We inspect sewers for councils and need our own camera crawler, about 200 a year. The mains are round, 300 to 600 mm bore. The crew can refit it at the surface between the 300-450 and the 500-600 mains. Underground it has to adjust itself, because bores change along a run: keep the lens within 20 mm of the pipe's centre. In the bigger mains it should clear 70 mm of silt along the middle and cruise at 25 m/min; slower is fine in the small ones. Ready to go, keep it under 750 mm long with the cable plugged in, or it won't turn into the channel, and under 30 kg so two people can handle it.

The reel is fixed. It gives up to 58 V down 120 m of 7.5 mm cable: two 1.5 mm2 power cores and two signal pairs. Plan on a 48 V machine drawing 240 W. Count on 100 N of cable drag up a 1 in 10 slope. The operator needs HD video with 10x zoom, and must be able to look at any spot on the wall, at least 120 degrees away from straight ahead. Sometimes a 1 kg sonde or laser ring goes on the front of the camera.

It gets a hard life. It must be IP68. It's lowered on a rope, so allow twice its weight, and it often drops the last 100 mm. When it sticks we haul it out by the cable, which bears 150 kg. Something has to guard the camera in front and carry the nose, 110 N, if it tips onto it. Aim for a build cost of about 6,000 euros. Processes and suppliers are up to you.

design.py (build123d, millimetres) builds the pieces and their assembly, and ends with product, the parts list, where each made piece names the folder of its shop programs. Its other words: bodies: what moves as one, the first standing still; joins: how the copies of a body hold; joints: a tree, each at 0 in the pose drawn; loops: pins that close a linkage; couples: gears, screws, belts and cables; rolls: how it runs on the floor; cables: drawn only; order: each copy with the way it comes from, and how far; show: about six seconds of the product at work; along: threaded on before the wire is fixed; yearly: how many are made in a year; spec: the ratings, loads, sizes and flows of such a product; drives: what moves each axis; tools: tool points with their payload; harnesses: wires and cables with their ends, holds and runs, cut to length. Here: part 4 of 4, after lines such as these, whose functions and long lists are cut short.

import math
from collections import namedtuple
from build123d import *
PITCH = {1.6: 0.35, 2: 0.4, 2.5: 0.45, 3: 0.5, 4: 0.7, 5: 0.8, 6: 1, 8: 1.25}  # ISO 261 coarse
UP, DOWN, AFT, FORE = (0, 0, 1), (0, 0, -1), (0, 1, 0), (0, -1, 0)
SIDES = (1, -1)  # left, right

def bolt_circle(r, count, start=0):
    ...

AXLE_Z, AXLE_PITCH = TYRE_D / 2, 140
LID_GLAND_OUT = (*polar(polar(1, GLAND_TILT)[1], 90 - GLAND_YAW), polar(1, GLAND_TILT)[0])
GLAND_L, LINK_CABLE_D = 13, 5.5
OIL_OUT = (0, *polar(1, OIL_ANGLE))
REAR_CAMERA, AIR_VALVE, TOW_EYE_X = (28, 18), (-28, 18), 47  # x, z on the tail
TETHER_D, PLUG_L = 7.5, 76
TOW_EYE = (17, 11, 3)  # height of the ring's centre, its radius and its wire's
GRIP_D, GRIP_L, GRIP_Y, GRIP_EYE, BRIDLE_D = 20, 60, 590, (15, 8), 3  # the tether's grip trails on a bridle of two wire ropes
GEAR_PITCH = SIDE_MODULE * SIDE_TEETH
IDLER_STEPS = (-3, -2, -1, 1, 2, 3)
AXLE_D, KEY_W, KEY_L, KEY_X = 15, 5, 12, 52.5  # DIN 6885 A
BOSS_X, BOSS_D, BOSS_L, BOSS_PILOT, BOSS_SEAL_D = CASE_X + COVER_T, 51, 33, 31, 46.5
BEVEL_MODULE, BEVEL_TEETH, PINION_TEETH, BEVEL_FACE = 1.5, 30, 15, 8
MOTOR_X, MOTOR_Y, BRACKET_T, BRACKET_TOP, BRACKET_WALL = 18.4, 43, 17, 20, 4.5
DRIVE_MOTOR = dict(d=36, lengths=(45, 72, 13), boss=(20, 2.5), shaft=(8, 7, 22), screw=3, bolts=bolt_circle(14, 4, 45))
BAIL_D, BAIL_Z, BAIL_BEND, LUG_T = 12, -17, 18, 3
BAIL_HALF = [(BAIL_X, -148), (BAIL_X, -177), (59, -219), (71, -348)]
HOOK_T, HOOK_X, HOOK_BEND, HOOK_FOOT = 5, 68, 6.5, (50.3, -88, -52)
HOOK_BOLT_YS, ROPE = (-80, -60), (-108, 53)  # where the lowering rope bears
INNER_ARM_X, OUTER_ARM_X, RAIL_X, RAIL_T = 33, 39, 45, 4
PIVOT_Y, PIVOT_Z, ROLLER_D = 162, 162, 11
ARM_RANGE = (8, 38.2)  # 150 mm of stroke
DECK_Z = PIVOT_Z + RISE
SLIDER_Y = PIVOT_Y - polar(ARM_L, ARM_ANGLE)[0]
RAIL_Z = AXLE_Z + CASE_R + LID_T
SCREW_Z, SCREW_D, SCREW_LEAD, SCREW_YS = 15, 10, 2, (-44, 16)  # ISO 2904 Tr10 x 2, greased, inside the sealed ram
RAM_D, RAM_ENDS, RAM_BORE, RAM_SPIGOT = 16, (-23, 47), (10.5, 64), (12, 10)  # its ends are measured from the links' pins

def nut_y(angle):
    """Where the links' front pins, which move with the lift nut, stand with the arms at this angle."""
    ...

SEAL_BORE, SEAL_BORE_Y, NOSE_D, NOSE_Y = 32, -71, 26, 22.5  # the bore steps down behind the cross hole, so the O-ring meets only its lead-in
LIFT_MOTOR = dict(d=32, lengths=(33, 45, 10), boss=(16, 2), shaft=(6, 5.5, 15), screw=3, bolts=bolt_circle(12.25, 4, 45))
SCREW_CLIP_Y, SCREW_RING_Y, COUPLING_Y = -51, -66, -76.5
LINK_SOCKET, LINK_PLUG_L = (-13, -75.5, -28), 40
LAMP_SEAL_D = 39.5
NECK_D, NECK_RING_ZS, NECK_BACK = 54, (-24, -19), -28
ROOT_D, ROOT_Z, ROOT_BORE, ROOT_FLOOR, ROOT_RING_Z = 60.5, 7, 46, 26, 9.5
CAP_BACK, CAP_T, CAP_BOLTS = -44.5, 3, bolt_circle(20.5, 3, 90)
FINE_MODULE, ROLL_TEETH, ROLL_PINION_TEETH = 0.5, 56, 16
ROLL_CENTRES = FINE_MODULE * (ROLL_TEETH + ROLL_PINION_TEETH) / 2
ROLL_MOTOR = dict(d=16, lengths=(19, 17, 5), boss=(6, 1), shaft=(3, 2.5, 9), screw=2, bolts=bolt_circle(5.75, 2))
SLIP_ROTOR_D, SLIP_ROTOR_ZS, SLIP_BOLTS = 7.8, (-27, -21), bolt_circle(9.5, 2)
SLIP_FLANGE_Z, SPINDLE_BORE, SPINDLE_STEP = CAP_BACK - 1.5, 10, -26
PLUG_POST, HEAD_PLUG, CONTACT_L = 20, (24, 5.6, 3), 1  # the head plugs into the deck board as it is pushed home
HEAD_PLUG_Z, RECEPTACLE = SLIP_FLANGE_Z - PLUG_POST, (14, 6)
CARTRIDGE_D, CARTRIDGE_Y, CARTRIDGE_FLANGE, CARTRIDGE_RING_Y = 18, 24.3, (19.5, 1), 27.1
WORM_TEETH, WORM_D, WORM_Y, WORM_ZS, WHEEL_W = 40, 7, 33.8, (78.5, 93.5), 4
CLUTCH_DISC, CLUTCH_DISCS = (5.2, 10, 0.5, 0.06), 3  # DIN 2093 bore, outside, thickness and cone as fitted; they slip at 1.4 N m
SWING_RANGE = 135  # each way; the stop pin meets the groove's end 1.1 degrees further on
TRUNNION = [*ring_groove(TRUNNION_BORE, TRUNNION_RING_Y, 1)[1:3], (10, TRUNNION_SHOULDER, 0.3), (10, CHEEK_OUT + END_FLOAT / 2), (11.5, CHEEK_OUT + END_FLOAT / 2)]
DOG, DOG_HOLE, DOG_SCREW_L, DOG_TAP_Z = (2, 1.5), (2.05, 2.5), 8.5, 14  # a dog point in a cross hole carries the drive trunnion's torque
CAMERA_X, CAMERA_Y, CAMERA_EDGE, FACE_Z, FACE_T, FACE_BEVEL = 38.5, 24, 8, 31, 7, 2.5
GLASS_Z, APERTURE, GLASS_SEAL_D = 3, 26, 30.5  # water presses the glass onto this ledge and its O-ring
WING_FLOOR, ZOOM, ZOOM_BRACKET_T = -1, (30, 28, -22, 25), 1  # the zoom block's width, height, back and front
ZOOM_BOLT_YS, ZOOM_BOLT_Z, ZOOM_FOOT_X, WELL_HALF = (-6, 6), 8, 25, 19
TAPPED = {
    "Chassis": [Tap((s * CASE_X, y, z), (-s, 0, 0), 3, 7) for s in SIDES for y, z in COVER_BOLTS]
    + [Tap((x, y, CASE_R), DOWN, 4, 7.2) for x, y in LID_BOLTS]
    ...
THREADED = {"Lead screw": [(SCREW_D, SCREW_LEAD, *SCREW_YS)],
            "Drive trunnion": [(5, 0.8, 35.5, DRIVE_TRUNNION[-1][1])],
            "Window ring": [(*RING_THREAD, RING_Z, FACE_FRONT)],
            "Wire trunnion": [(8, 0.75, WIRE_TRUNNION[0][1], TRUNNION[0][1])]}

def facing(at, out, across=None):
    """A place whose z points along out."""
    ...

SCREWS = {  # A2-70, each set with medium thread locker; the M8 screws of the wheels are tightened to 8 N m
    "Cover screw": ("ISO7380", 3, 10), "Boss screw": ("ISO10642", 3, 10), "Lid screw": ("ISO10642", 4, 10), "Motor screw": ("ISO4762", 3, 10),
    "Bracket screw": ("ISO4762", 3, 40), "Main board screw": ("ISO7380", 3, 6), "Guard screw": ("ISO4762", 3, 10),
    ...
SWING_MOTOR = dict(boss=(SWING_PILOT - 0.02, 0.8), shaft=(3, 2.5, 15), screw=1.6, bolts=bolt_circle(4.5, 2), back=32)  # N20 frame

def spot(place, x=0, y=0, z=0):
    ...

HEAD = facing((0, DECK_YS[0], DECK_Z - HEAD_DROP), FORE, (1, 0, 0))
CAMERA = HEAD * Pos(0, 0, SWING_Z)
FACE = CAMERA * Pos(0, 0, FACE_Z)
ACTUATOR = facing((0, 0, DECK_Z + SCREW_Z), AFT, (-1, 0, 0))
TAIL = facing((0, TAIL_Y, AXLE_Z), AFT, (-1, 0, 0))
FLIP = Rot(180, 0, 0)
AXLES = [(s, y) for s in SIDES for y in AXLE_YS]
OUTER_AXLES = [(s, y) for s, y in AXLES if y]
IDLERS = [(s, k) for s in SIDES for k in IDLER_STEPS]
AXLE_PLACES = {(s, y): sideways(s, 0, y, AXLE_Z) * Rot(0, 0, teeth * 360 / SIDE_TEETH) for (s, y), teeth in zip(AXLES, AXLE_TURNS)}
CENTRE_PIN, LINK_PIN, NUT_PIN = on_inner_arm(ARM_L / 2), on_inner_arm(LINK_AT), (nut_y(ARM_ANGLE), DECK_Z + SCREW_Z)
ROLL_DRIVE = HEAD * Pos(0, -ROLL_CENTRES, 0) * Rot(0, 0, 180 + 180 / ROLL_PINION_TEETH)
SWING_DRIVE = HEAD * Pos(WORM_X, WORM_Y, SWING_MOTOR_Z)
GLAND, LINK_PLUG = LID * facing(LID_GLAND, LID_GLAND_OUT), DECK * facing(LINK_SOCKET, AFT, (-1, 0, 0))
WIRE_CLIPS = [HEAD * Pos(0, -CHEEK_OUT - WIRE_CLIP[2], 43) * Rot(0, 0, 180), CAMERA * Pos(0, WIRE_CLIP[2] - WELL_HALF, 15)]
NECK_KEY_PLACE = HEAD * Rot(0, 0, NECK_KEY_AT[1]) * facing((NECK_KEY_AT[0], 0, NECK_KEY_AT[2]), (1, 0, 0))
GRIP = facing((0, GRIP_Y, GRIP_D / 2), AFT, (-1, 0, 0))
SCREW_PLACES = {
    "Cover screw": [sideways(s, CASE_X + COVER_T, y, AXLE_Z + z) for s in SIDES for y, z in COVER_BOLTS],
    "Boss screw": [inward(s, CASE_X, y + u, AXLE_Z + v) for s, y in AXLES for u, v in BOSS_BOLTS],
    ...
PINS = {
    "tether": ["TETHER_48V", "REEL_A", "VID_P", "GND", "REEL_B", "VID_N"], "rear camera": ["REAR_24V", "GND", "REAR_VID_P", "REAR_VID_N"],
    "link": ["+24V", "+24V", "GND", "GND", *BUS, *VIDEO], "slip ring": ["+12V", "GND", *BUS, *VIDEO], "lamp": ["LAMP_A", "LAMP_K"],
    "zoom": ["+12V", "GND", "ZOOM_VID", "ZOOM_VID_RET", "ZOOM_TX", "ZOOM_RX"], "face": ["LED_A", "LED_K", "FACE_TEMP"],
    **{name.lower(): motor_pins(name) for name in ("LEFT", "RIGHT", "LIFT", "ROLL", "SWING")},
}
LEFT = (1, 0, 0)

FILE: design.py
COLOURS = ("brown", "violet", "orange", "grey", "yellow", "green", "white", "blue")


def colour(net, pin):
    return "black" if net in ("GND", "LAMP_K", "LED_K") else "red" if net[-1] == "V" or net in ("LAMP_A", "LED_A") else COLOURS[pin - 1]


def socket_on(board, ref, **more):
    return {"board": f"{board} board-1", "ref": ref, **more}


def leads(copy, place, count, radius, by="lead"):
    """Wires that leave a unit in a ring, along the place's z."""
    return {"on": copy, "by": by, "at": spot(place), "out": spot(Rot(place.orientation), z=1),
            "pins": {str(k): spot(place, *p) for k, p in enumerate(bolt_circle(radius, count), 1)}}


def wires(nets, one, other, power, signal, amps, first=1, carrying=(1, 2)):
    return [[net, f"{one}.{first + k - 1}", f"{other}.{k}", f"AWG{power if k in carrying else signal} PTFE {colour(net, k)}", amps if k in carrying else 0.02]
            for k, net in enumerate(nets, 1)]


def loom(name, after, one, other, length, way, *sizes, **more):
    """A harness of single wires between two ends, pin to pin."""
    return {"name": name, "after": after, "ends": {"a": one, "b": other}, "runs": [{"via": ["a", length, *map(list, way), "b"], "cover": "twisted"}],
            "wires": wires(sizes[0], "a", "b", *sizes[1:], **more)}


def cores(nets, amps):
    return [[net, str(k), str(k), f"{colour(net, k)} {1.5 if current > 2 else 0.14} mm2", current] for k, (net, current) in enumerate(zip(nets, amps), 1)]


def in_head(*points):
    return [spot(HEAD, *p) for p in points]

# Rails: the reel gives 58 V, and 120 m of tether have 2.8 ohms: the socket sees 58 V idle, and 42 V at the 5.7 A of rated torque with every other load on.
#        The controller narrows the wheels' pulses to keep 40 V, so the tether never carries over 6.4 A, and peak torque comes at half speed.
#        The bridges are fused 8 A, and the converter that feeds control and video 3 A. Behind each fuse a suppressor stands off 58 V and holds the rail under 74 V.
#        The converter bears 76 V, the bulk capacitors 80 V and the bridges 100 V; the bridges hold the motors to 48 V.
#        24 V, 2.4 A from the main board's LM5088: rear camera, fused 0.5 A, and through the link cable the deck board, fused 2.5 A.
#        12 V, 1.2 A from the deck board's AP63200: roll motor, and through the head plug and the slip ring the head board and the zoom block.
#        0.75 A for the lamp and 0.8 A for the face LEDs, each from an AL8860 constant-current driver with analogue dimming. 3.3 V on each board.
# Drives: wheel motors and encoders, a bridge each on the main board, of four N-channel MOSFETs and two IR2184 drivers with their own dead time, "Left drive" and "Right drive".
#         Lift and roll motors and encoders, a DRV8871 each on the deck board, "Lift" and "Roll". Swing motor, a DRV8871 on the head board, "Swing".
#         The lift's driver limits its current to 0.8 A, so that a lift which meets the pipe's crown stalls at its peak force.
#         There are no brakes: the lead screw and the worm lock themselves, and the bridges short the wheel motors.
# The swing finds its zero at the stop pin, the roll from the head board's accelerometer, the lift at the deck board's magnetic switch.
# The main board has the inclinometer; it and the deck board each watch the pressure of their air space. A thermistor on the face board dims its LEDs from 50 C.
# Commands run on one RS-485 pair. Analogue HD video runs on another: a balun on the head board, and a line driver with pre-emphasis on the main board.
# The tether's return lifts the crawler's ground by up to 9 V, so it has a bus of its own, with a THVD2450 for 25 V of common mode at each end,
# and its video leaves through capacitors.
TETHER_AMPS, LINK_AMPS = 5.7, [1.2] * 4 + [0.02] * 4
HARNESSES = [
    {"name": "Tether", "ends": {"plug": {"on": "Tether socket-1", "drawn": "Tether plug-1", "by": "M17 6", "at": spot(TAIL, z=PLUG_L), "out": AFT},
                                "reel": {"by": "open", "at": [622, 324, 4], "out": [-0.24, 0.97, 0]}},
     "holds": {"grip": {"by": "Tether grip-1", "at": spot(GRIP), "along": AFT}},
     # Ahead of the grip the tether is a slack loop, even when the crawler hangs on its bridle
     "runs": [["plug", 425, [-8, 350, 108], [-60, 395, 70], [-110, 440, 25], [-75, 490, 8], [-12, 515, 9], "grip",
               900, [8, 700, 5], [70, 765, 4], [200, 775, 4], [350, 700, 4], [500, 585, 4], [592, 492, 4], [603, 403, 4], "reel"]],
     "cables": [{"kind": "2x1.5+4x0.14 yellow PUR cable with aramid, two screened twisted pairs", "d": TETHER_D, "from": "plug", "to": "reel", "cores": cores(PINS["tether"], (TETHER_AMPS, 0.02, 0.02) * 2)}]},
    loom("Inlet", "Main board screw-1", leads("Tether socket-1", TAIL * Pos(0, 0, -14) * FLIP, 6, 4.2), socket_on("Main", "J1", amps=6.5), 60,  # AWG 18 contacts
         [(0, 199, 117), (0, 198, 126), (0, 207, 133), (0, 203, 140.5)], PINS["tether"], 18, 24, TETHER_AMPS, carrying=(1, 4)),
    *[loom(f"{side.title()} drive", "Main board screw-1", leads(f"Drive motor-{i}", facing((s * MOTOR_X, MOTOR_Y + sum(DRIVE_MOTOR["lengths"]), AXLE_Z), AFT), 6, 1.4),
           socket_on("Main", f"J{i + 1}", keyed="each lead reaches only its own socket"), 60, [(s * 18, 190, 117), (s * 17.5, 201, 130)], PINS[side], 22, 26, 2.1)
      for i, s, side in ((1, 1, "left"), (2, -1, "right"))],
    loom("Rear camera", "Main board screw-1", leads("Rear camera-1", TAIL * Pos(-REAR_CAMERA[0], REAR_CAMERA[1], -13) * FLIP, 4, 0.8), socket_on("Main", "J4"), 50,
         [(30, 195, 139), (30, 180, 142)], PINS["rear camera"], 28, 28, 0.1),
    {"name": "Link", "after": "Gland-1",
     "ends": {"plug": {"on": "Link socket-1", "drawn": "Link plug-1", "by": "M12 8", "at": spot(LINK_PLUG, z=LINK_PLUG_L), "out": AFT, "after": "Link plug-1"},
              "jacket": {"by": "strip", "at": spot(GLAND, z=-9), "along": [-v for v in LID_GLAND_OUT]}, "main": socket_on("Main", "J5", fitted_in_place=True)},
     "holds": {"gland": {"by": "Gland-1", "at": spot(GLAND, z=GLAND_L / 2), "along": LID_GLAND_OUT}},
     "runs": [["plug", 280, [-3, 25, 319], [16, 71, 286], [23, 79, 257], [25, 75, 227], [23, 58, 201], [18, 36, 180], "gland", 15.5, "jacket"],
              {"via": ["jacket", 110, [-2, -15, 147], [-3, -22, 137], [0, -10, 123], [0, 5, 133], [0, 20, 139], "main"], "cover": "twisted"}],
     "cables": [{"kind": "8x0.14 blue robot cable, twisted pairs", "d": LINK_CABLE_D, "from": "plug", "to": "jacket", "cores": cores(PINS["link"], LINK_AMPS)}],
     "wires": wires(PINS["link"], "jacket", "main", 26, 26, 1.2, carrying=(1, 2, 3, 4))},
    loom("Deck inlet", "Deck board screw-1", leads("Link socket-1", LINK_PLUG * Pos(0, 0, -8) * FLIP, 8, 2.75, "solder"), socket_on("Deck", "J1"), 50,
         [(-12, -93, 328), (-8, -98, 339), (-1, -105, 337)], PINS["link"], 26, 28, 1.2, carrying=(1, 2, 3, 4)),
    loom("Roll", "Head plug screw-1", leads("Roll motor-1", HEAD * Pos(0, -ROLL_CENTRES, CAP_BACK - sum(ROLL_MOTOR["lengths"])) * FLIP, 6, 0.9),
         leads("Head plug-1", HEAD * Pos(3, 0, HEAD_PLUG_Z), 6, 1.6, "solder"), 85,
         in_head((5, -17, -93), (12, -15, -86), (12, -11, -68), (9, -7, -56), (4.5, -2.5, -55)), PINS["roll"], 30, 30, 0.25),
    loom("Slip ring", "Head plug screw-1", leads("Slip ring-1", HEAD * Pos(0, 0, SLIP_FLANGE_Z) * FLIP, 6, 1),
         leads("Head plug-1", HEAD * Pos(-3, 0, HEAD_PLUG_Z), 6, 1.6, "solder"), 21, [], PINS["slip ring"], 28, 28, 0.95),
    loom("Lift", "Thrust screw-1", leads("Lift motor-1", facing((LIFT_MOTOR["d"] / 2 - 1, -169, DECK_Z + SCREW_Z), LEFT), 6, 1.1), socket_on("Deck", "J2"), 115,
         [(22, -163, 369), (22, -140, 373), (22, -118, 362), (15, -122, 344)], PINS["lift"], 26, 28, 1.1),
    loom("Lamp", "Lamp board screw-1", socket_on("Lamp", "J1", out=AFT), socket_on("Deck", "J3"), 135,
         [(-2, -179, 371), (-12, -176.5, 371), (-21, -168, 371), (-22, -140, 373), (-22, -118, 362), (-17, -122, 344)], PINS["lamp"], 26, 26, 0.75),
    loom("Rotor", "Head board screw-1", leads("Slip ring rotor-1", HEAD * Pos(0, 0, SLIP_ROTOR_ZS[1]), 6, 1.6, "solder"), socket_on("Head", "J1"), 80,
         in_head((1.5, 0, 0), (5, 0, 8), (12, 3, 10), (10, 11, 11), (0, 13, 12), (-8, 8, 11), (-6, 2, 7.6)), PINS["slip ring"], 28, 28, 0.95),
    loom("Swing", "Swing bracket screw-1", leads("Swing motor-1", SWING_DRIVE * facing((-5.9, 0, 5 - SWING_MOTOR["back"]), (-1, 0, 0)), 6, 0.9),
         socket_on("Head", "J2", fitted_in_place=True, keyed="side entry"), 38, in_head((1, 33.6, 35), (0, 33.4, 30), (0, 29.5, 25), (0, 22, 23.5)), PINS["swing"], 30, 30, 0.2),
    {"name": "Camera", "after": "Wire clip-2",
     "ends": {"head": socket_on("Head", "J3", fitted_in_place=True), "face": socket_on("Face", "J1"),
              "zoom": {"on": "Zoom block-1", "by": "JST SH 6", "at": spot(CAMERA, ZOOM[0] / 2, 0, ZOOM[3] - 5.5), "out": LEFT, "row": UP}},
     "holds": {name: {"by": f"Wire clip-{k + 1}", "at": spot(WIRE_CLIPS[k]), "along": FORE} for k, name in enumerate(("cheek", "shell"))},
     "runs": [["head", 40, *in_head((0, -22, 23.5), (0, -30, 25), (0, -33.6, 31)), "cheek", 80, *in_head((0, -37, 68), (0, -38, 80), (0, -31, 86), (0, -21, 86), (0, -16, 91)), "shell",
               58, *in_head((6, -16.5, 109), (15, -15.8, 108), (24, -10, 105.5), (28, -3, 105.5)), "zoom"],
              ["shell", 85, *in_head((-6, -16.5, 109), (-15, -15.8, 108), (-24, -10, 103), (-31, -8, 93), (-31, 8, 92), (-29, 4, 101)), "face"]],
     "wires": wires(PINS["zoom"], "head", "zoom", 30, 32, 0.25) + wires(PINS["face"], "head", "face", 30, 32, 0.8, first=7)},
]


# ---- Product
def n(piece, *numbers):
    """The names of some copies of a piece; of a screw, all of them if no numbers are given."""
    return [f"{piece}-{k}" for k in numbers or range(1, len(SCREW_PLACES[piece]) + 1)]


def upto(piece, last, first=1):
    return n(piece, *range(first, last + 1))


def thread(male, d, start, end, pitch=0):
    return {"male": male, "d": d, "pitch": pitch or PITCH[d], "from": list(start), "to": list(end)}


def made(name, material, finish, **more):
    threads = [thread(False, t.d, t.at, Vector(t.at) + Vector(t.along) * t.depth, t.pitch) for t in TAPPED.get(name, [])]
    threads += [thread(True, d, (0, 0, z0), (0, 0, z1), pitch) for d, pitch, z0, z1 in THREADED.get(name, [])]
    return {"folder": name.lower().replace(" ", "_"), "material": material, "finish": finish, **({"threads": threads} if threads else {}), **more}


def bought(name, material, finish, grams, *threads):
    return {"bought": name, "material": material, "finish": finish, "grams": grams, **({"threads": list(threads)} if threads else {})}


def nitrile(name, grams):
    return bought(name, "rubber NBR", "black rubber", grams)


def stud(d, length, pitch=0):
    return thread(True, d, (0, 0, 0), (0, 0, -length), pitch)


def gearmotor(piece, name, size, grams, shaft_grams):
    holes = [thread(False, size["screw"], (*p, 0), (*p, -2.3 * size["screw"])) for p in size["bolts"]]
    return {piece: bought(name, "steel", "zinc steel", grams, *holes), f"{piece} shaft": bought(name, "steel", "steel", shaft_grams)}


ALUMINIUM, STAINLESS, FREE_STAINLESS = "aluminium 6061-T6", "stainless steel 304", "stainless steel 303"
MADE = {
    (ALUMINIUM, "aluminium"): ["Chassis", "Lid", "Motor bracket", "Wheel hub", "Left rail", "Right rail", "Upper housing", "Motor flange",
                               "Screw housing", "Head socket", "Lamp body", "Lamp bezel", "Neck cap", "Fork", "Cheek cover", "Swing bracket", "Camera shell", "Face plate"],
    ("aluminium 5052-H32", "aluminium"): ["Zoom bracket"],  # they lead the zoom block's heat into the shell
    (ALUMINIUM, "black paint"): ["Inner rim", "Hub adapter", "Head latch"],
    (STAINLESS, "stainless steel"): ["Gear cover", "Left hook", "Right hook", "Outer arm", "Inner arm", "Lift link", "Upper rail"],
    (FREE_STAINLESS, "stainless steel"): ["Axle boss", "Plug guard", "Lower shaft", "Tie bar",
                                          "Pivot sleeve", "Slider pin", "Neck", "Drive trunnion", "Wire trunnion", "Swing cartridge", "Window ring"],
    ("stainless steel 420", "stainless steel"): ["Upper shaft", "Link shaft", "Lead screw", "Ram", "Yoke", "Wheel axle", "Drive axle", "Spindle"],  # bar bought quenched and tempered, yield 650 MPa
    ("stainless steel 316", "stainless steel"): ["Bail", "Bail lug", "Bow", "Bow plate"],  # the bail is a bumper; the crawler is lifted by its hooks
    ("alloy steel 42CrMo4", "steel"): ["Axle gear", "Idler gear", "Roll pinion"],
    ("phosphor bronze", "bronze"): ["Lift nut", "Worm wheel", "Pinion bridge"],
    ("phosphor bronze", "nickel"): ["Roller"],
    ("brass C360", "brass"): ["Roll gear", "Worm block"],
    ("acetal (POM)", "black plastic"): ["Arm spacer", "Link spacer"],
    ("acrylic", "clear"): ["Lamp window"],
    ("PA12", "white plastic"): ["Bevel cover"],
    ("rubber NR", "black rubber"): ["Small tyre"],
    ("FR4", "green plastic"): ["Main board", "Deck board", "Head board"],
    ("FR4", "grey plastic"): ["Lamp board", "Face board"],
}
SLIP_RING = "capsule slip ring 12.4 mm, 6 ways, 2 A"
PIECES = {
    **{name: made(name, *kind) for kind, names in MADE.items() for name in names},
    "Outer rim": made("Outer rim", ALUMINIUM, "aluminium", inside="black paint"),
    **{name: {"bought": f"{standard} M{d}x{length}", "material": STAINLESS, "finish": "stainless steel"} for name, (standard, d, length) in SCREWS.items()},
    **{f"{use} bearing {part}": {"bought": f"BEARING {size}"} for use, size in (("Axle", 6902), ("Wheel", 6003), ("Roll", 6804)) for part in ("outer", "inner")},
    **{f"{use} bearing {part}": bought(name, "bearing steel", "steel", grams) for use, name, *rings in (
        ("Swing", "ball bearing 6700, 10 x 15 x 3", 0.9, 0.6), ("Worm", "ball bearing MR95, 5 x 9 x 3", 0.4, 0.2), ("Screw", "angular contact ball bearing 7900, 10 x 22 x 6", 6, 3))
       for part, grams in zip(("outer", "inner"), rings)},
    **{name: {"bought": f"ORING {bore:g}x{cord}"} for name, bore, cord in (
        ("Boss O-ring", BOSS_SEAL_D - 1.5, 1.5), ("Actuator O-ring", SEAL_BORE - 2.5, 1.5), ("Lamp O-ring", LAMP_SEAL_D - 2, 2), ("Neck O-ring", NECK_D - 2.5, 1.5),
        ("Spindle O-ring", ROOT_BORE - 2.5, 1.5), ("Trunnion O-ring", TRUNNION[0][0], 1), ("Cartridge O-ring", CARTRIDGE_D - 1.5, 1), ("Window O-ring", GLASS_SEAL_D - 1.5, 1.5))},
    "Cover O-ring": nitrile("O-ring 225 x 2, NBR 70", 2.8), "Lid O-ring": nitrile("O-ring 200 x 2, NBR 70", 2.5), "Socket O-ring": nitrile("O-ring 110 x 1.5, NBR 70", 0.8),
    "Cheek O-ring": nitrile("O-ring 79 x 1.5, NBR 70", 0.55), "Face O-ring": nitrile("O-ring 63 x 1.5, NBR 70", 0.45),
    "Axle seal": nitrile("rotary pressure seal 17 x 35 x 5 with dirt lip, 5 bar, nbr, stainless spring", 7),
    "Inner seal": nitrile("rotary shaft seal 15 x 21 x 3, type G, nbr", 1.3), "Swing seal": nitrile("X-ring seal 10 x 1.8, NBR 70, greased", 0.12),
    "Ram seal": nitrile("rod seal with wiper lip 16 x 22 x 4.5, nbr", 0.8),
    "Roll seal": nitrile("rotary pressure seal 25 x 35 x 5 with dirt lip, 5 bar, nbr, stainless spring", 5),
    **gearmotor("Drive motor", "planetary gear motor 36 mm, 48 V, 80 W, 69:1, 97 rpm, 5.8 N m, encoder", DRIVE_MOTOR, 690, 12),
    **gearmotor("Lift motor", "planetary gear motor 32 mm, 24 V, 20 W, 66:1, 90 rpm, 1.5 N m, encoder", LIFT_MOTOR, 310, 5),
    **gearmotor("Roll motor", "planetary gear motor 16 mm, 12 V, 2 W, 361:1, 25 rpm, 0.38 N m, encoder", ROLL_MOTOR, 38, 1),
    **gearmotor("Swing motor", "micro metal gear motor 12 x 10, 12 V, 1.5 W, 210:1, 135 rpm, 0.06 N m, encoder", SWING_MOTOR, 11, 0.9),
    "Bevel wheel": bought("straight bevel gear, module 1.5, 30 teeth, bore 12 with keyway, hardened", "steel C45", "blackened steel", 60),
    "Bevel pinion": bought("straight bevel gear, module 1.5, 15 teeth, 8 mm D bore, hardened, ground hub", "steel C45", "blackened steel", 33),
    "Pinion needle bearing": bought("drawn cup needle bearing HK1412, 14 x 20 x 12", "bearing steel", "steel", 10.5),
    "Worm": bought("worm shaft, module 0.5, one start, ground 5 mm journals, 3 mm D bore", "steel C45", "steel", 5),
    "Gear key": bought("round-ended key 5 x 5 x 12 to DIN 6885", "steel C45", "steel", 2.1),
    "Bevel key": bought("round-ended key 4 x 4 x 12 to DIN 6885", "steel C45", "steel", 1.4),
    **{f"{use} circlip": {**bought(name, "spring steel", "blackened steel", grams), "flexible": True} for use, name, grams in (
        ("Bevel", "shaft circlip DIN 471 12 x 1", 0.5), ("Screw", "shaft circlip DIN 471 10 x 1", 0.4), ("Roll", "shaft circlip DIN 471 20 x 1.2", 1.3),
        ("Boss", "bore circlip DIN 472 35 x 1.5", 3.6))},
    "Tolerance ring": {**bought("tolerance ring for a shaft groove, 20 x 6, torque limiter 2.2 N m", "stainless spring steel 301", "stainless steel", 0.9), "flexible": True},
    "Ram bush": bought("plain bush 16 x 18 x 25, plastic", "filled pa6 with solid lubricant", "dark grey plastic", 1.9),
    "Idler needle bearing": bought("drawn cup needle bearing HK0810, 8 x 12 x 10", "bearing steel", "steel", 3),
    "Idler pin": bought("hardened dowel pin 8 x 20, ground, 60 HRC", "bearing steel", "steel", 7.9),
    "Dog screw": bought("set screw with dog point M3 x 10, stainless", STAINLESS, "stainless steel", 0.4, thread(True, 3, (0, 0, DOG_SCREW_L), (0, 0, 0))),
    "Home magnet": {"bought": "MAGNET 4x2"},
    "Neck key": {"bought": "ISO2338 3x8", "material": STAINLESS}, "Latch pin": {"bought": "ISO2338 3x20", "material": STAINLESS}, "Clutch nut": {"bought": "ISO4035 M5"},
    "Stop pin": {"bought": "ISO2338 4x8", "material": STAINLESS},
    "Clutch spring": {**bought("disc spring DIN 2093 A, 10 x 5.2 x 0.5, 325 N", "spring steel 51CrV4", "blackened steel", 0.22), "flexible": True},
    "Arm bush": bought("flanged plain bush 8 x 10 x 5.5, flange 15, plastic", "filled pa6 with solid lubricant", "dark grey plastic", 0.4),
    "Hub washer": bought("large washer ISO7093 M8, 24 x 2, stainless", STAINLESS, "stainless steel", 6),
    "Main board post": bought("brass board standoff M3 x 40 with stud", "brass", "brass", 8.9, stud(3, 6), thread(False, 3, (0, 0, 40), (0, 0, 34))),
    "Head board post": bought("male-female hexagon standoff M2 x 5 + 3, 4 across flats, brass", "brass", "brass", 0.6, stud(2, 3), thread(False, 2, (0, 0, 5), (0, 0, 1))),
    "Head plug post": bought("male-female hexagon standoff M2 x 20 + 4, 4 across flats, brass", "brass", "brass", 2.3, stud(2, 4), thread(False, 2, (0, 0, PLUG_POST), (0, 0, PLUG_POST - 4))),
    "Head plug": bought("spring pin connector, 2 x 6 pins, 2 mm pitch, 2 A, flanged, solder cups", "PBT and brass", "black plastic", 0.9),
    "Head receptacle": bought("right-angle target connector for spring pins, 2 x 6 pads, 2 mm pitch, 2 A", "PBT and brass", "black plastic", 1.3),
    "Rotor sleeve": bought("slit sleeve 7.6 x 10.2 x 5, silicone", "silicone", "grey rubber", 0.2),
    "Tyre": bought("pneumatic tyre 2.80/2.50-4 with inner tube, 230 x 72, block tread", "rubber", "black rubber", 720),
    "Oil plug": bought("oil filler plug M5 with bonded seal, stainless", STAINLESS, "stainless steel", 6, stud(5, 7)),  # each case takes 20 ml of fluid grease, NLGI 00, for life
    "Case vent": bought("press-in vent plug 4.15 x 6 for a 4 mm hole, sintered PTFE, oil-repellent", "PTFE", "white plastic", 0.1),
    "Front plug": bought("blanking plug M12 x 1.5 with O-ring, black anodised, IP68", "aluminium", "black paint", 8, stud(12, 9, 1.5)),
    "Gland": bought("brass cable gland M10 x 1 with O-ring, cable 4 to 6 mm, IP68", "brass", "nickel", 9, stud(10, 6, 1)),
    "Link socket": bought("M12 panel connector, 8 pins, 2 A, IP68", "brass", "nickel", 12, stud(12, 8, 1), thread(True, 12, (0, 0, 12), (0, 0, 3), 1)),
    "Link plug": bought("M12 moulded cable plug, 8 pins, 2 A, IP68", "TPU and brass", "black plastic", 10, thread(False, 12, (0, 0, 5), (0, 0, 12), 1)),
    "Tether socket": bought("watertight bulkhead connector M20, 6 pins, 10 A, IP68", STAINLESS, "stainless steel", 55, stud(20, 14, 1.5), thread(True, 20, (0, 0, 16), (0, 0, 4), 1.5)),
    "Tether plug": bought("watertight cable plug M20, 6 pins, keyed, with strain relief, IP68", STAINLESS, "stainless steel", 95, thread(False, 20, (0, 0, 6), (0, 0, 16), 1.5)),
    "Rear camera": bought("sealed rear camera with LED ring, M10 x 1 stem, 9 to 30 V 2 W, IP68", STAINLESS, "stainless steel", 25, stud(10, 13, 1)),
    "Air valve": bought("tank valve M8 x 1 with seal and cap", "brass", "nickel", 12, stud(8, 9, 1)),
    "Tow eye": bought("stainless eye bolt M6 with collar, 16 mm eye", STAINLESS, "stainless steel", 30, stud(6, 13)),
    "Tether grip": bought("wedge cable grip for 7.5 mm cable, 3 kN, with a two-leg wire rope bridle and shackles, stainless", STAINLESS, "stainless steel", 110),
    "Wire clip": bought("self-adhesive wire clip 8 x 8, nylon", "PA6", "white plastic", 0.1),
    "Wire grommet": bought("sleeve grommet 4.6 x 13, silicone", "silicone", "grey rubber", 0.12),
    "Lamp thermal pad": bought("die-cut thermal pad 0.25 mm, adhesive on both sides", "silicone", "grey rubber", 1.3),
    "Face thermal pad": bought("die-cut thermal pad 0.25 mm, 1.5 W/mK, insulating, adhesive on both sides", "silicone", "grey rubber", 0.5),
    "Lamp lens": bought("LED collimator lens 13 mm, 25 degrees", "acrylic", "clear", 0.8),
    "Face lens": bought("LED lens 9.3 mm, 60 degrees", "acrylic", "clear", 0.3),
    "Window glass": bought("coated toughened glass window 34 x 3", "glass", "clear", 6.8), "Port glass": bought("toughened glass window 11.4 x 2", "glass", "clear", 0.5),
    "Zoom block": bought("10x zoom block camera, 1080p analogue HD (AHD), autofocus, 12 V 3 W", "PC and glass", "black plastic", 70,
                         *[thread(False, 2, (s * ZOOM[0] / 2, y, ZOOM_BOLT_Z), (s * (ZOOM[0] / 2 - 4), y, ZOOM_BOLT_Z)) for s in SIDES for y in ZOOM_BOLT_YS]),
    "Slip ring": bought(SLIP_RING, "plastic", "black plastic", 5), "Slip ring rotor": bought(SLIP_RING, "plastic", "black plastic", 1),
}

SIDE_NAMES = {1: "left", -1: "right"}


def train(s, k):
    """The name of the kth gear's joint and body on side s, from the middle axle aft."""
    return f"{SIDE_NAMES[s]} " + {-4: "drive", 0: "middle axle", 4: "rear axle"}.get(k, f"idler {IDLER_STEPS.index(k) + 1 if k in IDLER_STEPS else 0}")


def train_gear(s, k):
    return f"Idler gear-{IDLERS.index((s, k)) + 1}" if k % 4 else f"Axle gear-{AXLES.index((s, k * GEAR_PITCH)) + 1}"


def axle_name(s, y):
    return f"Wheel axle-{OUTER_AXLES.index((s, y)) + 1}" if y else f"Drive axle-{SIDES.index(s) + 1}"


def axle_body(s, y):
    k = AXLES.index((s, y)) + 1
    body = [axle_name(s, y)] + [f"{piece}-{k}" for piece in ("Axle bearing inner", "Wheel bearing inner", "Axle gear", "Gear key", "Wheel hub", "Small tyre", "Hub washer", "Hub screw")]
    if not y:
        return body + [f"{piece}-{SIDES.index(s) + 1}" for piece in ("Bevel wheel", "Bevel key", "Bevel circlip")]
    k = OUTER_AXLES.index((s, y)) + 1
    return body + [f"{piece}-{k}" for piece in ("Hub adapter", "Outer rim", "Inner rim", "Tyre", "Wheel screw")] + upto("Rim screw", 3 * k, 3 * k - 2) + upto("Adapter screw", 3 * k, 3 * k - 2)


def first(*pieces):
    return [f"{piece}-1" for piece in pieces]


def pairs(*pieces):
    return [name for piece in pieces for name in n(piece, 1, 2)]


def every(*screw_names):
    return [name for screw in screw_names for name in n(screw)]


def pivots(*numbers):
    return n("Pivot sleeve", *numbers) + n("Pivot screw", *numbers)


# The rollers and spacers turn loose on their pins, and a knock turns the worm wheel in its clutch; each is listed with what carries it
BODIES = {
    "chassis": ["Chassis-1"],
    **{train(s, round(y / GEAR_PITCH)): axle_body(s, y) for s, y in AXLES},
    **{train(s, k): [f"Idler gear-{i}", f"Idler needle bearing-{i}"] for i, (s, k) in enumerate(IDLERS, 1)},
    **{f"{SIDE_NAMES[s]} motor": [f"Drive motor shaft-{i}", f"Bevel pinion-{i}"] for i, s in enumerate(SIDES, 1)},
    "outer arms": pairs("Outer arm", "Arm bush") + pivots(1, 2, 3, 4) + n("Roller", 3, 4),
    "inner arms": pairs("Inner arm", "Slider pin", "Roller", "Link spacer", "Home magnet") + first("Link shaft", "Tie bar") + upto("Arm bush", 6, 3) + every("Brace screw", "Slider screw"),
    "links": pairs("Lift link") + upto("Arm bush", 10, 7),
    "lift nut": first("Lift nut", "Ram", "Yoke") + n("Pivot sleeve", 5, 6) + every("Yoke screw", "Link screw"),
    "lift screw": first("Lead screw", "Lift motor shaft", "Coupling screw", "Screw circlip") + pairs("Screw bearing inner"),
    "deck": first("Upper housing", "Upper shaft", "Lift motor", "Motor flange", "Screw housing", "Actuator O-ring", "Ram seal", "Head socket", "Socket O-ring", "Deck board",
                  "Head receptacle", "Head latch", "Latch pin", "Lamp body", "Lamp O-ring", "Lamp thermal pad", "Lamp board", "Lamp bezel", "Lamp window", "Neck", "Neck key",
                  "Neck cap", "Pinion bridge", "Roll motor", "Slip ring", "Head plug", "Link socket", "Link plug", "Bow", "Bow plate")
    + pairs("Upper rail", "Arm spacer", "Screw bearing outer", "Ram bush", "Neck O-ring", "Roll bearing outer", "Roll seal", "Head plug post")
    + n("Air valve", 2) + n("Shaft screw", 3, 4) + upto("Lamp lens", 12)
    + every("Upper rail screw", "Tail screw", "Edge screw", "Lift motor screw", "Thrust screw", "Socket screw", "Deck board screw", "Lamp screw", "Lamp board screw",
            "Bezel screw", "Latch screw", "Cap screw", "Roll motor screw", "Bridge screw", "Head plug screw", "Bow screw"),
    "roll pinion": first("Roll motor shaft", "Roll pinion", "Roll pinion screw"),
    "fork": first("Fork", "Spindle", "Spindle O-ring", "Roll gear", "Tolerance ring", "Roll circlip", "Slip ring rotor", "Rotor sleeve", "Head board",
                  "Swing bracket", "Swing motor", "Wire clip", "Stop pin")
    + pairs("Roll bearing inner", "Head board post", "Cheek cover", "Cheek O-ring", "Swing bearing outer", "Swing cartridge", "Cartridge O-ring", "Swing seal",
            "Worm block", "Worm bearing outer")
    + every("Worm block screw", "Spindle screw", "Head board screw", "Cheek screw", "Swing bracket screw", "Swing motor screw"),
    "worm": first("Swing motor shaft", "Worm") + pairs("Worm bearing inner"),
    "camera": first("Camera shell", "Drive trunnion", "Wire trunnion", "Wire grommet", "Worm wheel", "Clutch nut", "Zoom block", "Face O-ring", "Face thermal pad", "Face plate",
                    "Window glass", "Window O-ring", "Window ring", "Face board", "Dog screw") + pairs("Swing bearing inner", "Zoom bracket", "Trunnion O-ring")
    + upto("Face lens", 4) + upto("Port glass", 4) + upto("Clutch spring", CLUTCH_DISCS) + ["Wire clip-2"]
    + every("Face screw", "Face board screw", "Zoom screw", "Zoom foot screw"),
}
ACROSS = [1, 0, 0]


def hinge(name, on, moves, at, axis, **more):
    return {"name": name, "type": "hinge", "on": on, "moves": moves, "at": list(at), "axis": list(axis), **more}


NUT_RANGE = [round(nut_y(a) - NUT_PIN[0], 2) for a in ARM_RANGE]
JOINTS = [
    *[hinge(train(s, k), "chassis", train(s, k), (s * KEY_X, k * GEAR_PITCH, AXLE_Z), ACROSS) for s in SIDES for k in range(-4, 5)],
    *[hinge(f"{SIDE_NAMES[s]} motor", "chassis", f"{SIDE_NAMES[s]} motor", (s * MOTOR_X, MOTOR_Y, AXLE_Z), AFT) for s in SIDES],
    # The pivots of the scissor and its link swing only as far as the nut's range takes them, and list no range
    hinge("lower pivot", "chassis", "outer arms", (0, PIVOT_Y, PIVOT_Z), ACROSS),
    hinge("scissor", "outer arms", "inner arms", (0, *CENTRE_PIN), ACROSS),
    hinge("upper pivot", "inner arms", "deck", (0, PIVOT_Y, DECK_Z), ACROSS),
    {"name": "lift", "type": "slide", "on": "deck", "moves": "lift nut", "at": [0, *NUT_PIN], "axis": AFT, "range": NUT_RANGE},  # the nut's travel
    hinge("link", "lift nut", "links", (0, *NUT_PIN), ACROSS),
    hinge("lift screw", "deck", "lift screw", spot(ACTUATOR, z=SCREW_RING_Y), AFT),
    hinge("head roll", "deck", "fork", spot(HEAD), FORE),
    hinge("roll motor", "deck", "roll pinion", spot(ROLL_DRIVE, z=CAP_BACK), FORE),
    hinge("head swing", "fork", "camera", spot(CAMERA), UP, range=[-SWING_RANGE, SWING_RANGE]),
    hinge("swing motor", "fork", "worm", spot(SWING_DRIVE), FORE),
]
COUPLES = [
    *[{"follows": train(s, k + 1), "drive": train(s, k), "ratio": -1, "between": [train_gear(s, k + 1), train_gear(s, k)]} for s in SIDES for k in range(-4, 4)],
    *[{"follows": f"{SIDE_NAMES[s]} motor", "drive": train(s, 0), "ratio": -s * BEVEL_TEETH / PINION_TEETH, "between": [f"Bevel pinion-{i}", f"Bevel wheel-{i}"]}
      for i, s in enumerate(SIDES, 1)],
    {"follows": "lift screw", "drive": "lift", "ratio": -360 / SCREW_LEAD, "between": ["Lead screw-1", "Lift nut-1"]},
    {"follows": "roll motor", "drive": "head roll", "ratio": -ROLL_TEETH / ROLL_PINION_TEETH, "between": ["Roll pinion-1", "Roll gear-1"]},
    {"follows": "swing motor", "drive": "head swing", "ratio": WORM_TEETH, "between": ["Worm-1", "Worm wheel-1"]},
]
# Seals, bushes and dowels are sold oversize for their press fits, and are drawn at the size of their seats
# The glue on motor shafts is retaining compound, that of the lamp window polyurethane sealant, that of the ports and magnets epoxy.
# The wire trunnion, the window ring and the clutch nut have thread locker.
JOINS = [
    *[join for k, (s, y) in enumerate(AXLES, 1) for join in (
        [f"Axle bearing outer-{k}", "Chassis-1", "press"], [f"Wheel bearing outer-{k}", f"Axle boss-{k}", "press"], [f"Boss circlip-{k}", f"Axle boss-{k}", "snap"],
        [f"Axle seal-{k}", f"Axle boss-{k}", "press"], [f"Axle seal-{k + 6}", f"Axle boss-{k}", "press"], [f"Small tyre-{k}", f"Wheel hub-{k}", "overmould"])],
    *[join for k in range(1, 13) for join in ([f"Idler pin-{k}", "Chassis-1", "press"], [f"Idler needle bearing-{k}", f"Idler gear-{k}", "press"], [f"Lamp lens-{k}", "Lamp board-1", "glue"])],
    *[[bush, arm, "press"] for bush, arm in zip(upto("Arm bush", 10), pairs("Outer arm", "Inner arm", "Inner arm", "Lift link", "Lift link"))],
    *[[lug, "Bail-1", "weld"] for lug in pairs("Bail lug")], ["Bow plate-1", "Bow-1", "weld"],  # TIG
    *[join for k in range(1, 5) for join in ([f"Face lens-{k}", "Face board-1", "glue"], [f"Port glass-{k}", "Face plate-1", "glue"])],
    *[join for k in (1, 2) for join in (
        [f"Inner seal-{k}", "Chassis-1", "press"], [f"Case vent-{k}", "Chassis-1", "press"],
        [f"Ram bush-{k}", "Screw housing-1", "press"], [f"Home magnet-{k}", f"Inner arm-{k}", "glue"],
        [f"Swing cartridge-{k}", "Fork-1", "press"], [f"Swing bearing outer-{k}", f"Swing cartridge-{k}", "press"])],
    *[[bearing, "Neck-1", "press"] for bearing in pairs("Roll bearing outer", "Roll seal")],
    *[["Tolerance ring-1", seat, "press"] for seat in first("Spindle", "Roll gear")], *[["Rotor sleeve-1", seat, "press"] for seat in first("Spindle", "Slip ring rotor")],
    ["Lift nut-1", "Ram-1", "press"], ["Latch pin-1", "Head latch-1", "press"], ["Neck key-1", "Neck-1", "press"], ["Head receptacle-1", "Deck board-1", "solder"],
    ["Lamp window-1", "Lamp body-1", "glue"], ["Wire grommet-1", "Wire trunnion-1", "press"],
    *[[gear, shaft, "glue"] for gear, shaft in zip(pairs("Bevel pinion") + first("Roll pinion"), pairs("Drive motor shaft") + first("Roll motor shaft"))],
    *[[cup, "Motor bracket-1", "press"] for cup in pairs("Pinion needle bearing")], ["Stop pin-1", "Fork-1", "press"],
    *[["Lamp thermal pad-1", face, "glue"] for face in first("Lamp body", "Lamp board")], *[["Face thermal pad-1", face, "glue"] for face in first("Face plate", "Face board")],
    ["Wire clip-1", "Fork-1", "glue"], ["Wire clip-2", "Camera shell-1", "glue"],
    *[[clip, seat, "snap"] for clip, seat in zip(pairs("Bevel circlip") + first("Screw circlip", "Roll circlip"), pairs("Drive axle") + first("Lead screw", "Spindle"))],
]


def put(names, way=None, travel=40, **more):
    return {"put": [names] if isinstance(names, str) else names, **({"from": list(way), "travel": travel} if way else {}), **more}


def group(name, steps, way=None, travel=40, **more):
    return [{"group": name, "steps": steps}, put(f"@{name}", way, travel, **more)]


def bearing(use, k):
    return [f"{use} bearing outer-{k}", f"{use} bearing inner-{k}"]


def half(screw, i):
    names = n(screw)
    return names[(i - 1) * len(names) // 2:i * len(names) // 2]


def gear_case_steps(i, s):
    """The cover's seals go over the axles on tapered fitting sleeves, which are then drawn off the hexagons."""
    out, inside, ks, idlers = (s, 0, 0), (-s, 0, 0), range(3 * i - 2, 3 * i + 1), range(6 * i - 5, 6 * i + 1)
    cover = [put(f"Gear cover-{i}")]
    for k in ks:
        cover += group(f"boss {k}", [put(f"Axle boss-{k}"), put(bearing("Wheel", k), out), put(f"Boss circlip-{k}", out),
                                     put(f"Axle seal-{k}", out), put(f"Axle seal-{k + 6}", out), put(f"Boss O-ring-{k}", inside)], out)
    return [
        put([f"Inner seal-{i}", f"Case vent-{i}"], out), *[put(bearing("Axle", k), out) for k in ks], put(n("Idler pin", *idlers), out),
        *[step for k in idlers for step in group(f"idler {k}", [put(f"Idler gear-{k}"), put(f"Idler needle bearing-{k}", out)], out)],
        *[step for k in ks for step in group(f"axle {k}", [put(axle_name(*AXLES[k - 1])), put(f"Gear key-{k}", AXLE_PLACES[AXLES[k - 1]].x_axis.direction), put(f"Axle gear-{k}", inside, 50)], out, 60)],
        put(f"Bevel key-{i}", path=[[0, 0, 3], [-3 * s, 0, 0], [0, 0, 40]]), put(f"Bevel wheel-{i}", path=[[-18 * s, 0, 0], [0, 0, 70]]), put(f"Bevel circlip-{i}", path=[[-8 * s, 0, 0], [0, 0, 60]]),
        put(f"Cover O-ring-{i}", out, 60), *group(f"gear cover {i}", cover + [put(half("Boss screw", i), inside)], out, 70), put(half("Cover screw", i), out),
    ]


def scissor_side_steps(i, s):
    out, inside = (s, 0, 0), (-s, 0, 0)
    return [put(f"Inner arm-{i}"), put(f"Home magnet-{i}", inside), put(n("Arm bush", 2 + i, 4 + i), out), put(f"Slider pin-{i}", out), put(f"Slider screw-{i}", inside),
            put(f"Outer arm-{i}", out), put(f"Arm bush-{i}", out), *[put(name, inside) for name in pivots(2 * i - 1)]]


def each_side(*names):
    """Steps that put the left copies of these pieces on from the left, then the right ones from the right."""
    return [put(name[i] if isinstance(name, list) else f"{name}-{i + 1}", (s, 0, 0)) for i, s in enumerate(SIDES) for name in names]


ACTUATOR_STEPS = [
    put("Lead screw-1"), put(bearing("Screw", 1), AFT, 100), put(bearing("Screw", 2), AFT, 100), put("Screw circlip-1", AFT, 100),
    *group("lift motor", [put(first("Lift motor", "Lift motor shaft")), put("Motor flange-1", AFT), put(n("Lift motor screw"), AFT)], FORE), put("Coupling screw-1", UP),
    *group("ram guide", [put("Screw housing-1"), put("Ram bush-1", AFT, 70), put("Ram bush-2", AFT), put("Ram seal-1", AFT), put("Actuator O-ring-1", FORE)], AFT, 110),
    *group("ram", [put("Ram-1"), put("Lift nut-1", FORE)], AFT),  # the motor turns the screw into the nut
]
LINK_STEPS = [
    put(first("Yoke", "Link shaft")),
    *[step for i, s in enumerate(SIDES, 1) for step in group(f"link {i}", [put(f"Lift link-{i}"), put(n("Arm bush", 6 + i, 8 + i), (-s, 0, 0))], (s, 0, 0))],
    *each_side(n("Pivot sleeve", 5, 6), "Link screw", "Link spacer"),
]
DECK_STEPS = [
    put("Upper housing-1"), *group("actuator", ACTUATOR_STEPS, FORE, 280), put("Thrust screw-1", DOWN),
    *group("lift links", LINK_STEPS, path=[[0, RAM_SPIGOT[1] + 0.8, 0], [0, 0, -60]]), put("Yoke screw-1", DOWN),
    *group("lamp", [put("Lamp body-1"), put("Lamp O-ring-1", AFT), put("Lamp thermal pad-1", FORE), put("Lamp board-1", FORE),
                    put(n("Lamp board screw"), FORE), put(upto("Lamp lens", 12), FORE)], FORE),
    put(n("Lamp screw"), FORE), put("Lamp window-1", FORE), put("Lamp bezel-1", FORE), put(n("Bezel screw"), FORE),
]
HEAD_STEPS = [
    put("Fork-1"), put(pairs("Head board post"), AFT), put("Head board-1", AFT), put(n("Head board screw"), AFT),
    *[step for i, out, inside in ((1, UP, DOWN), (2, DOWN, UP)) for step in group(f"cartridge {i}", [
        put(f"Swing cartridge-{i}"), put(bearing("Swing", i), out), put(f"Swing seal-{i}", inside), put(f"Cartridge O-ring-{i}", inside)], out)],
    put("Camera shell-1", FORE, 90), *group("drive trunnion", [put("Drive trunnion-1"), put("Trunnion O-ring-1", DOWN)], UP), put("Dog screw-1", FORE),
    *group("wire trunnion", [put("Wire trunnion-1"), put("Trunnion O-ring-2", UP)], DOWN), put(first("Wire grommet", "Wire clip", "Stop pin"), DOWN), put("Wire clip-2", FORE),
    put("Worm wheel-1", UP), *[put(disc, UP) for disc in upto("Clutch spring", CLUTCH_DISCS)], put("Clutch nut-1", UP),
    *group("swing drive", [put(first("Swing motor", "Swing motor shaft")), put("Swing bracket-1", FORE), put(n("Swing motor screw"), FORE),
                           *group("worm", [put("Worm-1"), *[put(names, way) for i, way in ((1, AFT), (2, FORE)) for names in (bearing("Worm", i), f"Worm block-{i}")]], FORE)], UP),
    put(every("Worm block screw", "Swing bracket screw"), UP),
    *group("zoom", [put("Zoom block-1"), *each_side("Zoom bracket", [half("Zoom screw", 1), half("Zoom screw", 2)])], FORE, 70), put(n("Zoom foot screw"), FORE, 50),
    put("Face O-ring-1", FORE),
    *group("face", [put("Face plate-1"), put("Window O-ring-1", FORE), put("Window glass-1", FORE), put("Window ring-1", FORE), put(upto("Port glass", 4), FORE),
                    put("Face thermal pad-1", AFT), *group("face lamps", [put("Face board-1"), put(upto("Face lens", 4), FORE)], AFT), put(n("Face board screw"), AFT)], FORE), put(n("Face screw"), FORE),
    *[put(names, way) for i, way in ((1, UP), (2, DOWN)) for names in (f"Cheek O-ring-{i}", f"Cheek cover-{i}", half("Cheek screw", i))],
    *group("spindle", [put("Spindle-1"), put("Spindle O-ring-1", FORE)], AFT), put(n("Spindle screw"), AFT),
    *group("neck", [put("Neck-1"), put("Neck key-1", NECK_KEY_PLACE.z_axis.direction), put(bearing("Roll", 1), AFT), put(bearing("Roll", 2), FORE), put("Roll seal-1", FORE),
                    put("Roll seal-2", FORE), put("Neck O-ring-2", AFT), put("Neck O-ring-1", AFT)], AFT, 50),
    put("Tolerance ring-1", AFT), put("Roll gear-1", AFT), put("Roll circlip-1", AFT),
    *group("roll drive", [put("Neck cap-1"), put(first("Roll motor", "Roll motor shaft"), AFT), put(n("Roll motor screw"), FORE), put("Roll pinion-1", FORE),
                          put("Roll pinion screw-1", SCREW_PLACES["Roll pinion screw"][0].z_axis.direction), put("Pinion bridge-1", FORE), put(n("Bridge screw"), FORE)], AFT),
    put(n("Cap screw"), AFT), *group("slip ring", [put(first("Slip ring", "Slip ring rotor")), put("Rotor sleeve-1", FORE)], AFT),
    put(pairs("Head plug post"), AFT), put("Head plug-1", AFT), put(n("Head plug screw"), AFT),
]
SOCKET_STEPS = [
    put("Head socket-1"), put(["Link socket-1", "Air valve-2"], AFT),
    *group("deck board", [put("Deck board-1"), put("Head receptacle-1", DOWN)], UP), put(n("Deck board screw"), UP), *group("head", HEAD_STEPS, FORE, 120),
    *group("latch", [put("Head latch-1"), put("Latch pin-1", UP)], DOWN), put("Latch screw-1", DOWN), put("Socket O-ring-1", UP),
]

ORDER = [
    put("Chassis-1"), *gear_case_steps(1, 1), *gear_case_steps(2, -1), put(pairs("Oil plug"), OIL_OUT), put("Front plug-1", FORE, 150),
    *group("drive motors", [put("Motor bracket-1"), put(pairs("Pinion needle bearing"), FORE), *[put([f"Drive motor-{i}", f"Drive motor shaft-{i}"], AFT) for i in (1, 2)],
                            put(n("Motor screw"), FORE), put(pairs("Bevel pinion"), FORE)], path=[[0, 12, 0], [0, 0, 70]]),
    put(n("Bracket screw"), UP, 70), put("Bevel cover-1", UP, 70), put(n("Bevel cover screw"), UP), put(pairs("Main board post"), UP, 70),
    put(first("Tether socket", "Rear camera", "Air valve") + pairs("Tow eye"), AFT), put("Plug guard-1", AFT), put(n("Guard screw"), AFT),
    put("Main board-1", UP), put(n("Main board screw"), UP),
    *group("lid", [put("Lid-1"), put("Lid O-ring-1", DOWN), put("Gland-1", LID_GLAND_OUT)], UP), put(n("Lid screw"), UP),
    *group("scissor", [put(first("Lower shaft", "Upper shaft", "Tie bar")),
                       *[step for i, s in enumerate(SIDES, 1) for step in group(f"frame {i}", scissor_side_steps(i, s), (s, 0, 0))],
                       *each_side("Brace screw", "Arm spacer", "Roller", first("Left rail", "Right rail"), "Shaft screw")], UP),
    put(n("Rail screw"), UP), put(first("Left hook", "Right hook"), UP), put(n("Hook screw"), UP),
    *group("deck", [*DECK_STEPS, *group("socket", SOCKET_STEPS, DOWN, 90), put(n("Socket screw"), DOWN, 80)], path=[[0, 0, 4], [0, -25, 25], [0, 0, 80]]),
    put("Brace screw-3", (1, 0, 0)), put("Brace screw-4", (-1, 0, 0)),
    *each_side("Upper rail", *[[half(screw, 1), half(screw, 2)] for screw in ("Upper rail screw", "Tail screw", "Edge screw")], n("Shaft screw", 3, 4), n("Roller", 3, 4),
               n("Pivot sleeve", 2, 4), n("Pivot screw", 2, 4)),
    put("Link plug-1", path=[[0, 20, 0], [0, 0, -75], [0, -330, 0]]),
    *group("bail", [put("Bail-1"), *each_side("Bail lug")], FORE, 80),
    *[put(half("Lug screw", i), path=[[-20 * s, 0, 0], [0, 0, -30]]) for i, s in enumerate(SIDES, 1)],
    *group("bow", [put("Bow plate-1"), put("Bow-1", UP)], UP), put(n("Bow screw"), UP),
    # Each small tyre leaves its mould already on the hub
    *[step for k, (s, y) in enumerate(AXLES, 1) for step in group(f"small wheel {k}", [put(f"Wheel hub-{k}"), put(f"Small tyre-{k}", (s, 0, 0))], (s, 0, 0), 60)],
    *[put(f"{piece}-{k}", (s, 0, 0)) for k, (s, y) in enumerate(AXLES, 1) for piece in ("Hub washer", "Hub screw")],
    *[step for k, (s, y) in enumerate(OUTER_AXLES, 1) for step in (
        put(f"Hub adapter-{k}", (s, 0, 0)), put(upto("Adapter screw", 3 * k, 3 * k - 2), (s, 0, 0), 60),
        *group(f"wheel {k}", [put(f"Tyre-{k}"), put(f"Outer rim-{k}", (s, 0, 0), 50), put(f"Inner rim-{k}", (-s, 0, 0), 50), put(upto("Rim screw", 3 * k, 3 * k - 2), (-s, 0, 0), 60)], (s, 0, 0), 60),
        put(f"Wheel screw-{k}", (s, 0, 0), 100))],
    put("Tether plug-1", AFT), put("Tether grip-1", UP),
]


def bridle_leg(s):
    """From a tow eye to the tether's grip."""
    eye = spot(TAIL, -s * TOW_EYE_X, 0, TOW_EYE[0] + TOW_EYE[1])
    lug = spot(GRIP, -s * GRIP_EYE[0], 0, 2 - GRIP_L / 2)
    return [["chassis", end, [b - a for a, b in zip(eye, lug)]] for end in (eye, lug)]


product = {
    "name": "Sewer inspection crawler",
    "yearly": 200,
    "pieces": PIECES, "bodies": BODIES, "joins": JOINS, "joints": JOINTS, "couples": COUPLES,
    "loops": [{"between": ["chassis", "inner arms"], "type": "slot", "along": AFT, "at": [0, SLIDER_Y, PIVOT_Z], "axis": ACROSS},
              {"between": ["deck", "outer arms"], "type": "slot", "along": AFT, "at": [0, SLIDER_Y, DECK_Z], "axis": ACROSS},
              {"between": ["links", "inner arms"], "at": [0, *LINK_PIN], "axis": ACROSS}],
    "rolls": {"along": FORE, "wheels": [[train(s, round(y / GEAR_PITCH)), f"Tyre-{k}"] for k, (s, y) in enumerate(OUTER_AXLES, 1)]},
    # Each wheel motor turns its middle axle; the side's whole torque is listed at the front axle, which is geared 1:1 to it
    "drives": [*[{"joint": train(s, -4), "by": [f"Drive motor-{i}", f"Drive motor shaft-{i}"], "rated": 10.5, "peak": 16, "speed": 290} for i, s in enumerate(SIDES, 1)],
               {"joint": "lift", "by": first("Lift motor", "Lift motor shaft"), "rated": 1000, "peak": 1200, "speed": 3},
               {"joint": "head roll", "by": first("Roll motor", "Roll motor shaft"), "rated": 1.2, "peak": 2, "speed": 43},
               {"joint": "head swing", "by": first("Swing motor", "Swing motor shaft"), "rated": 0.55, "peak": 0.8, "speed": 20}],
    "tools": [{"on": "Face plate-1", "at": spot(FACE, z=FACE_T), "payload_kg": 1}],  # a sonde or laser ring
    "cables": [{"d": BRIDLE_D, "finish": "stainless steel", "through": bridle_leg(s)} for s in SIDES],
    "harnesses": HARNESSES, "order": ORDER,
    "show": [{"light": True, "seconds": 0.3}, {"move": {"roll": 400}, "seconds": 1.5}, {"move": {"lift": NUT_RANGE[0]}, "seconds": 1.3}, {"move": {"lift": 0}, "seconds": 1.3},
             {"move": {"head swing": 90}, "seconds": 0.7}, {"move": {"head roll": 360}, "seconds": 1.8}, {"move": {"head swing": -90}, "seconds": 1},
             {"move": {"head swing": 0, "roll": 0}, "seconds": 1.3}],
    "spec": {"grams": 28000, "volts": 48, "watts": 240, "ip": 68,
             # The tether's 150 kg through the bridle on the two eyes, the nose's weight on the bail, and twice the crawler's weight on the two hooks
             "loads": [*[{"on": eye, "newtons": 750, "way": AFT} for eye in pairs("Tow eye")],
                       {"on": "Bail-1", "newtons": 110, "way": UP, "at": [0, BAIL_HALF[-1][1], AXLE_Z + BAIL_Z]},
                       *[{"on": hook, "newtons": 275, "way": UP, "at": [s * (HOOK_X + HOOK_T / 2), ROPE[0], RAIL_Z + RAIL_T + ROPE[1]]}
                         for s, hook in zip(SIDES, first("Left hook", "Right hook"))]]},
}
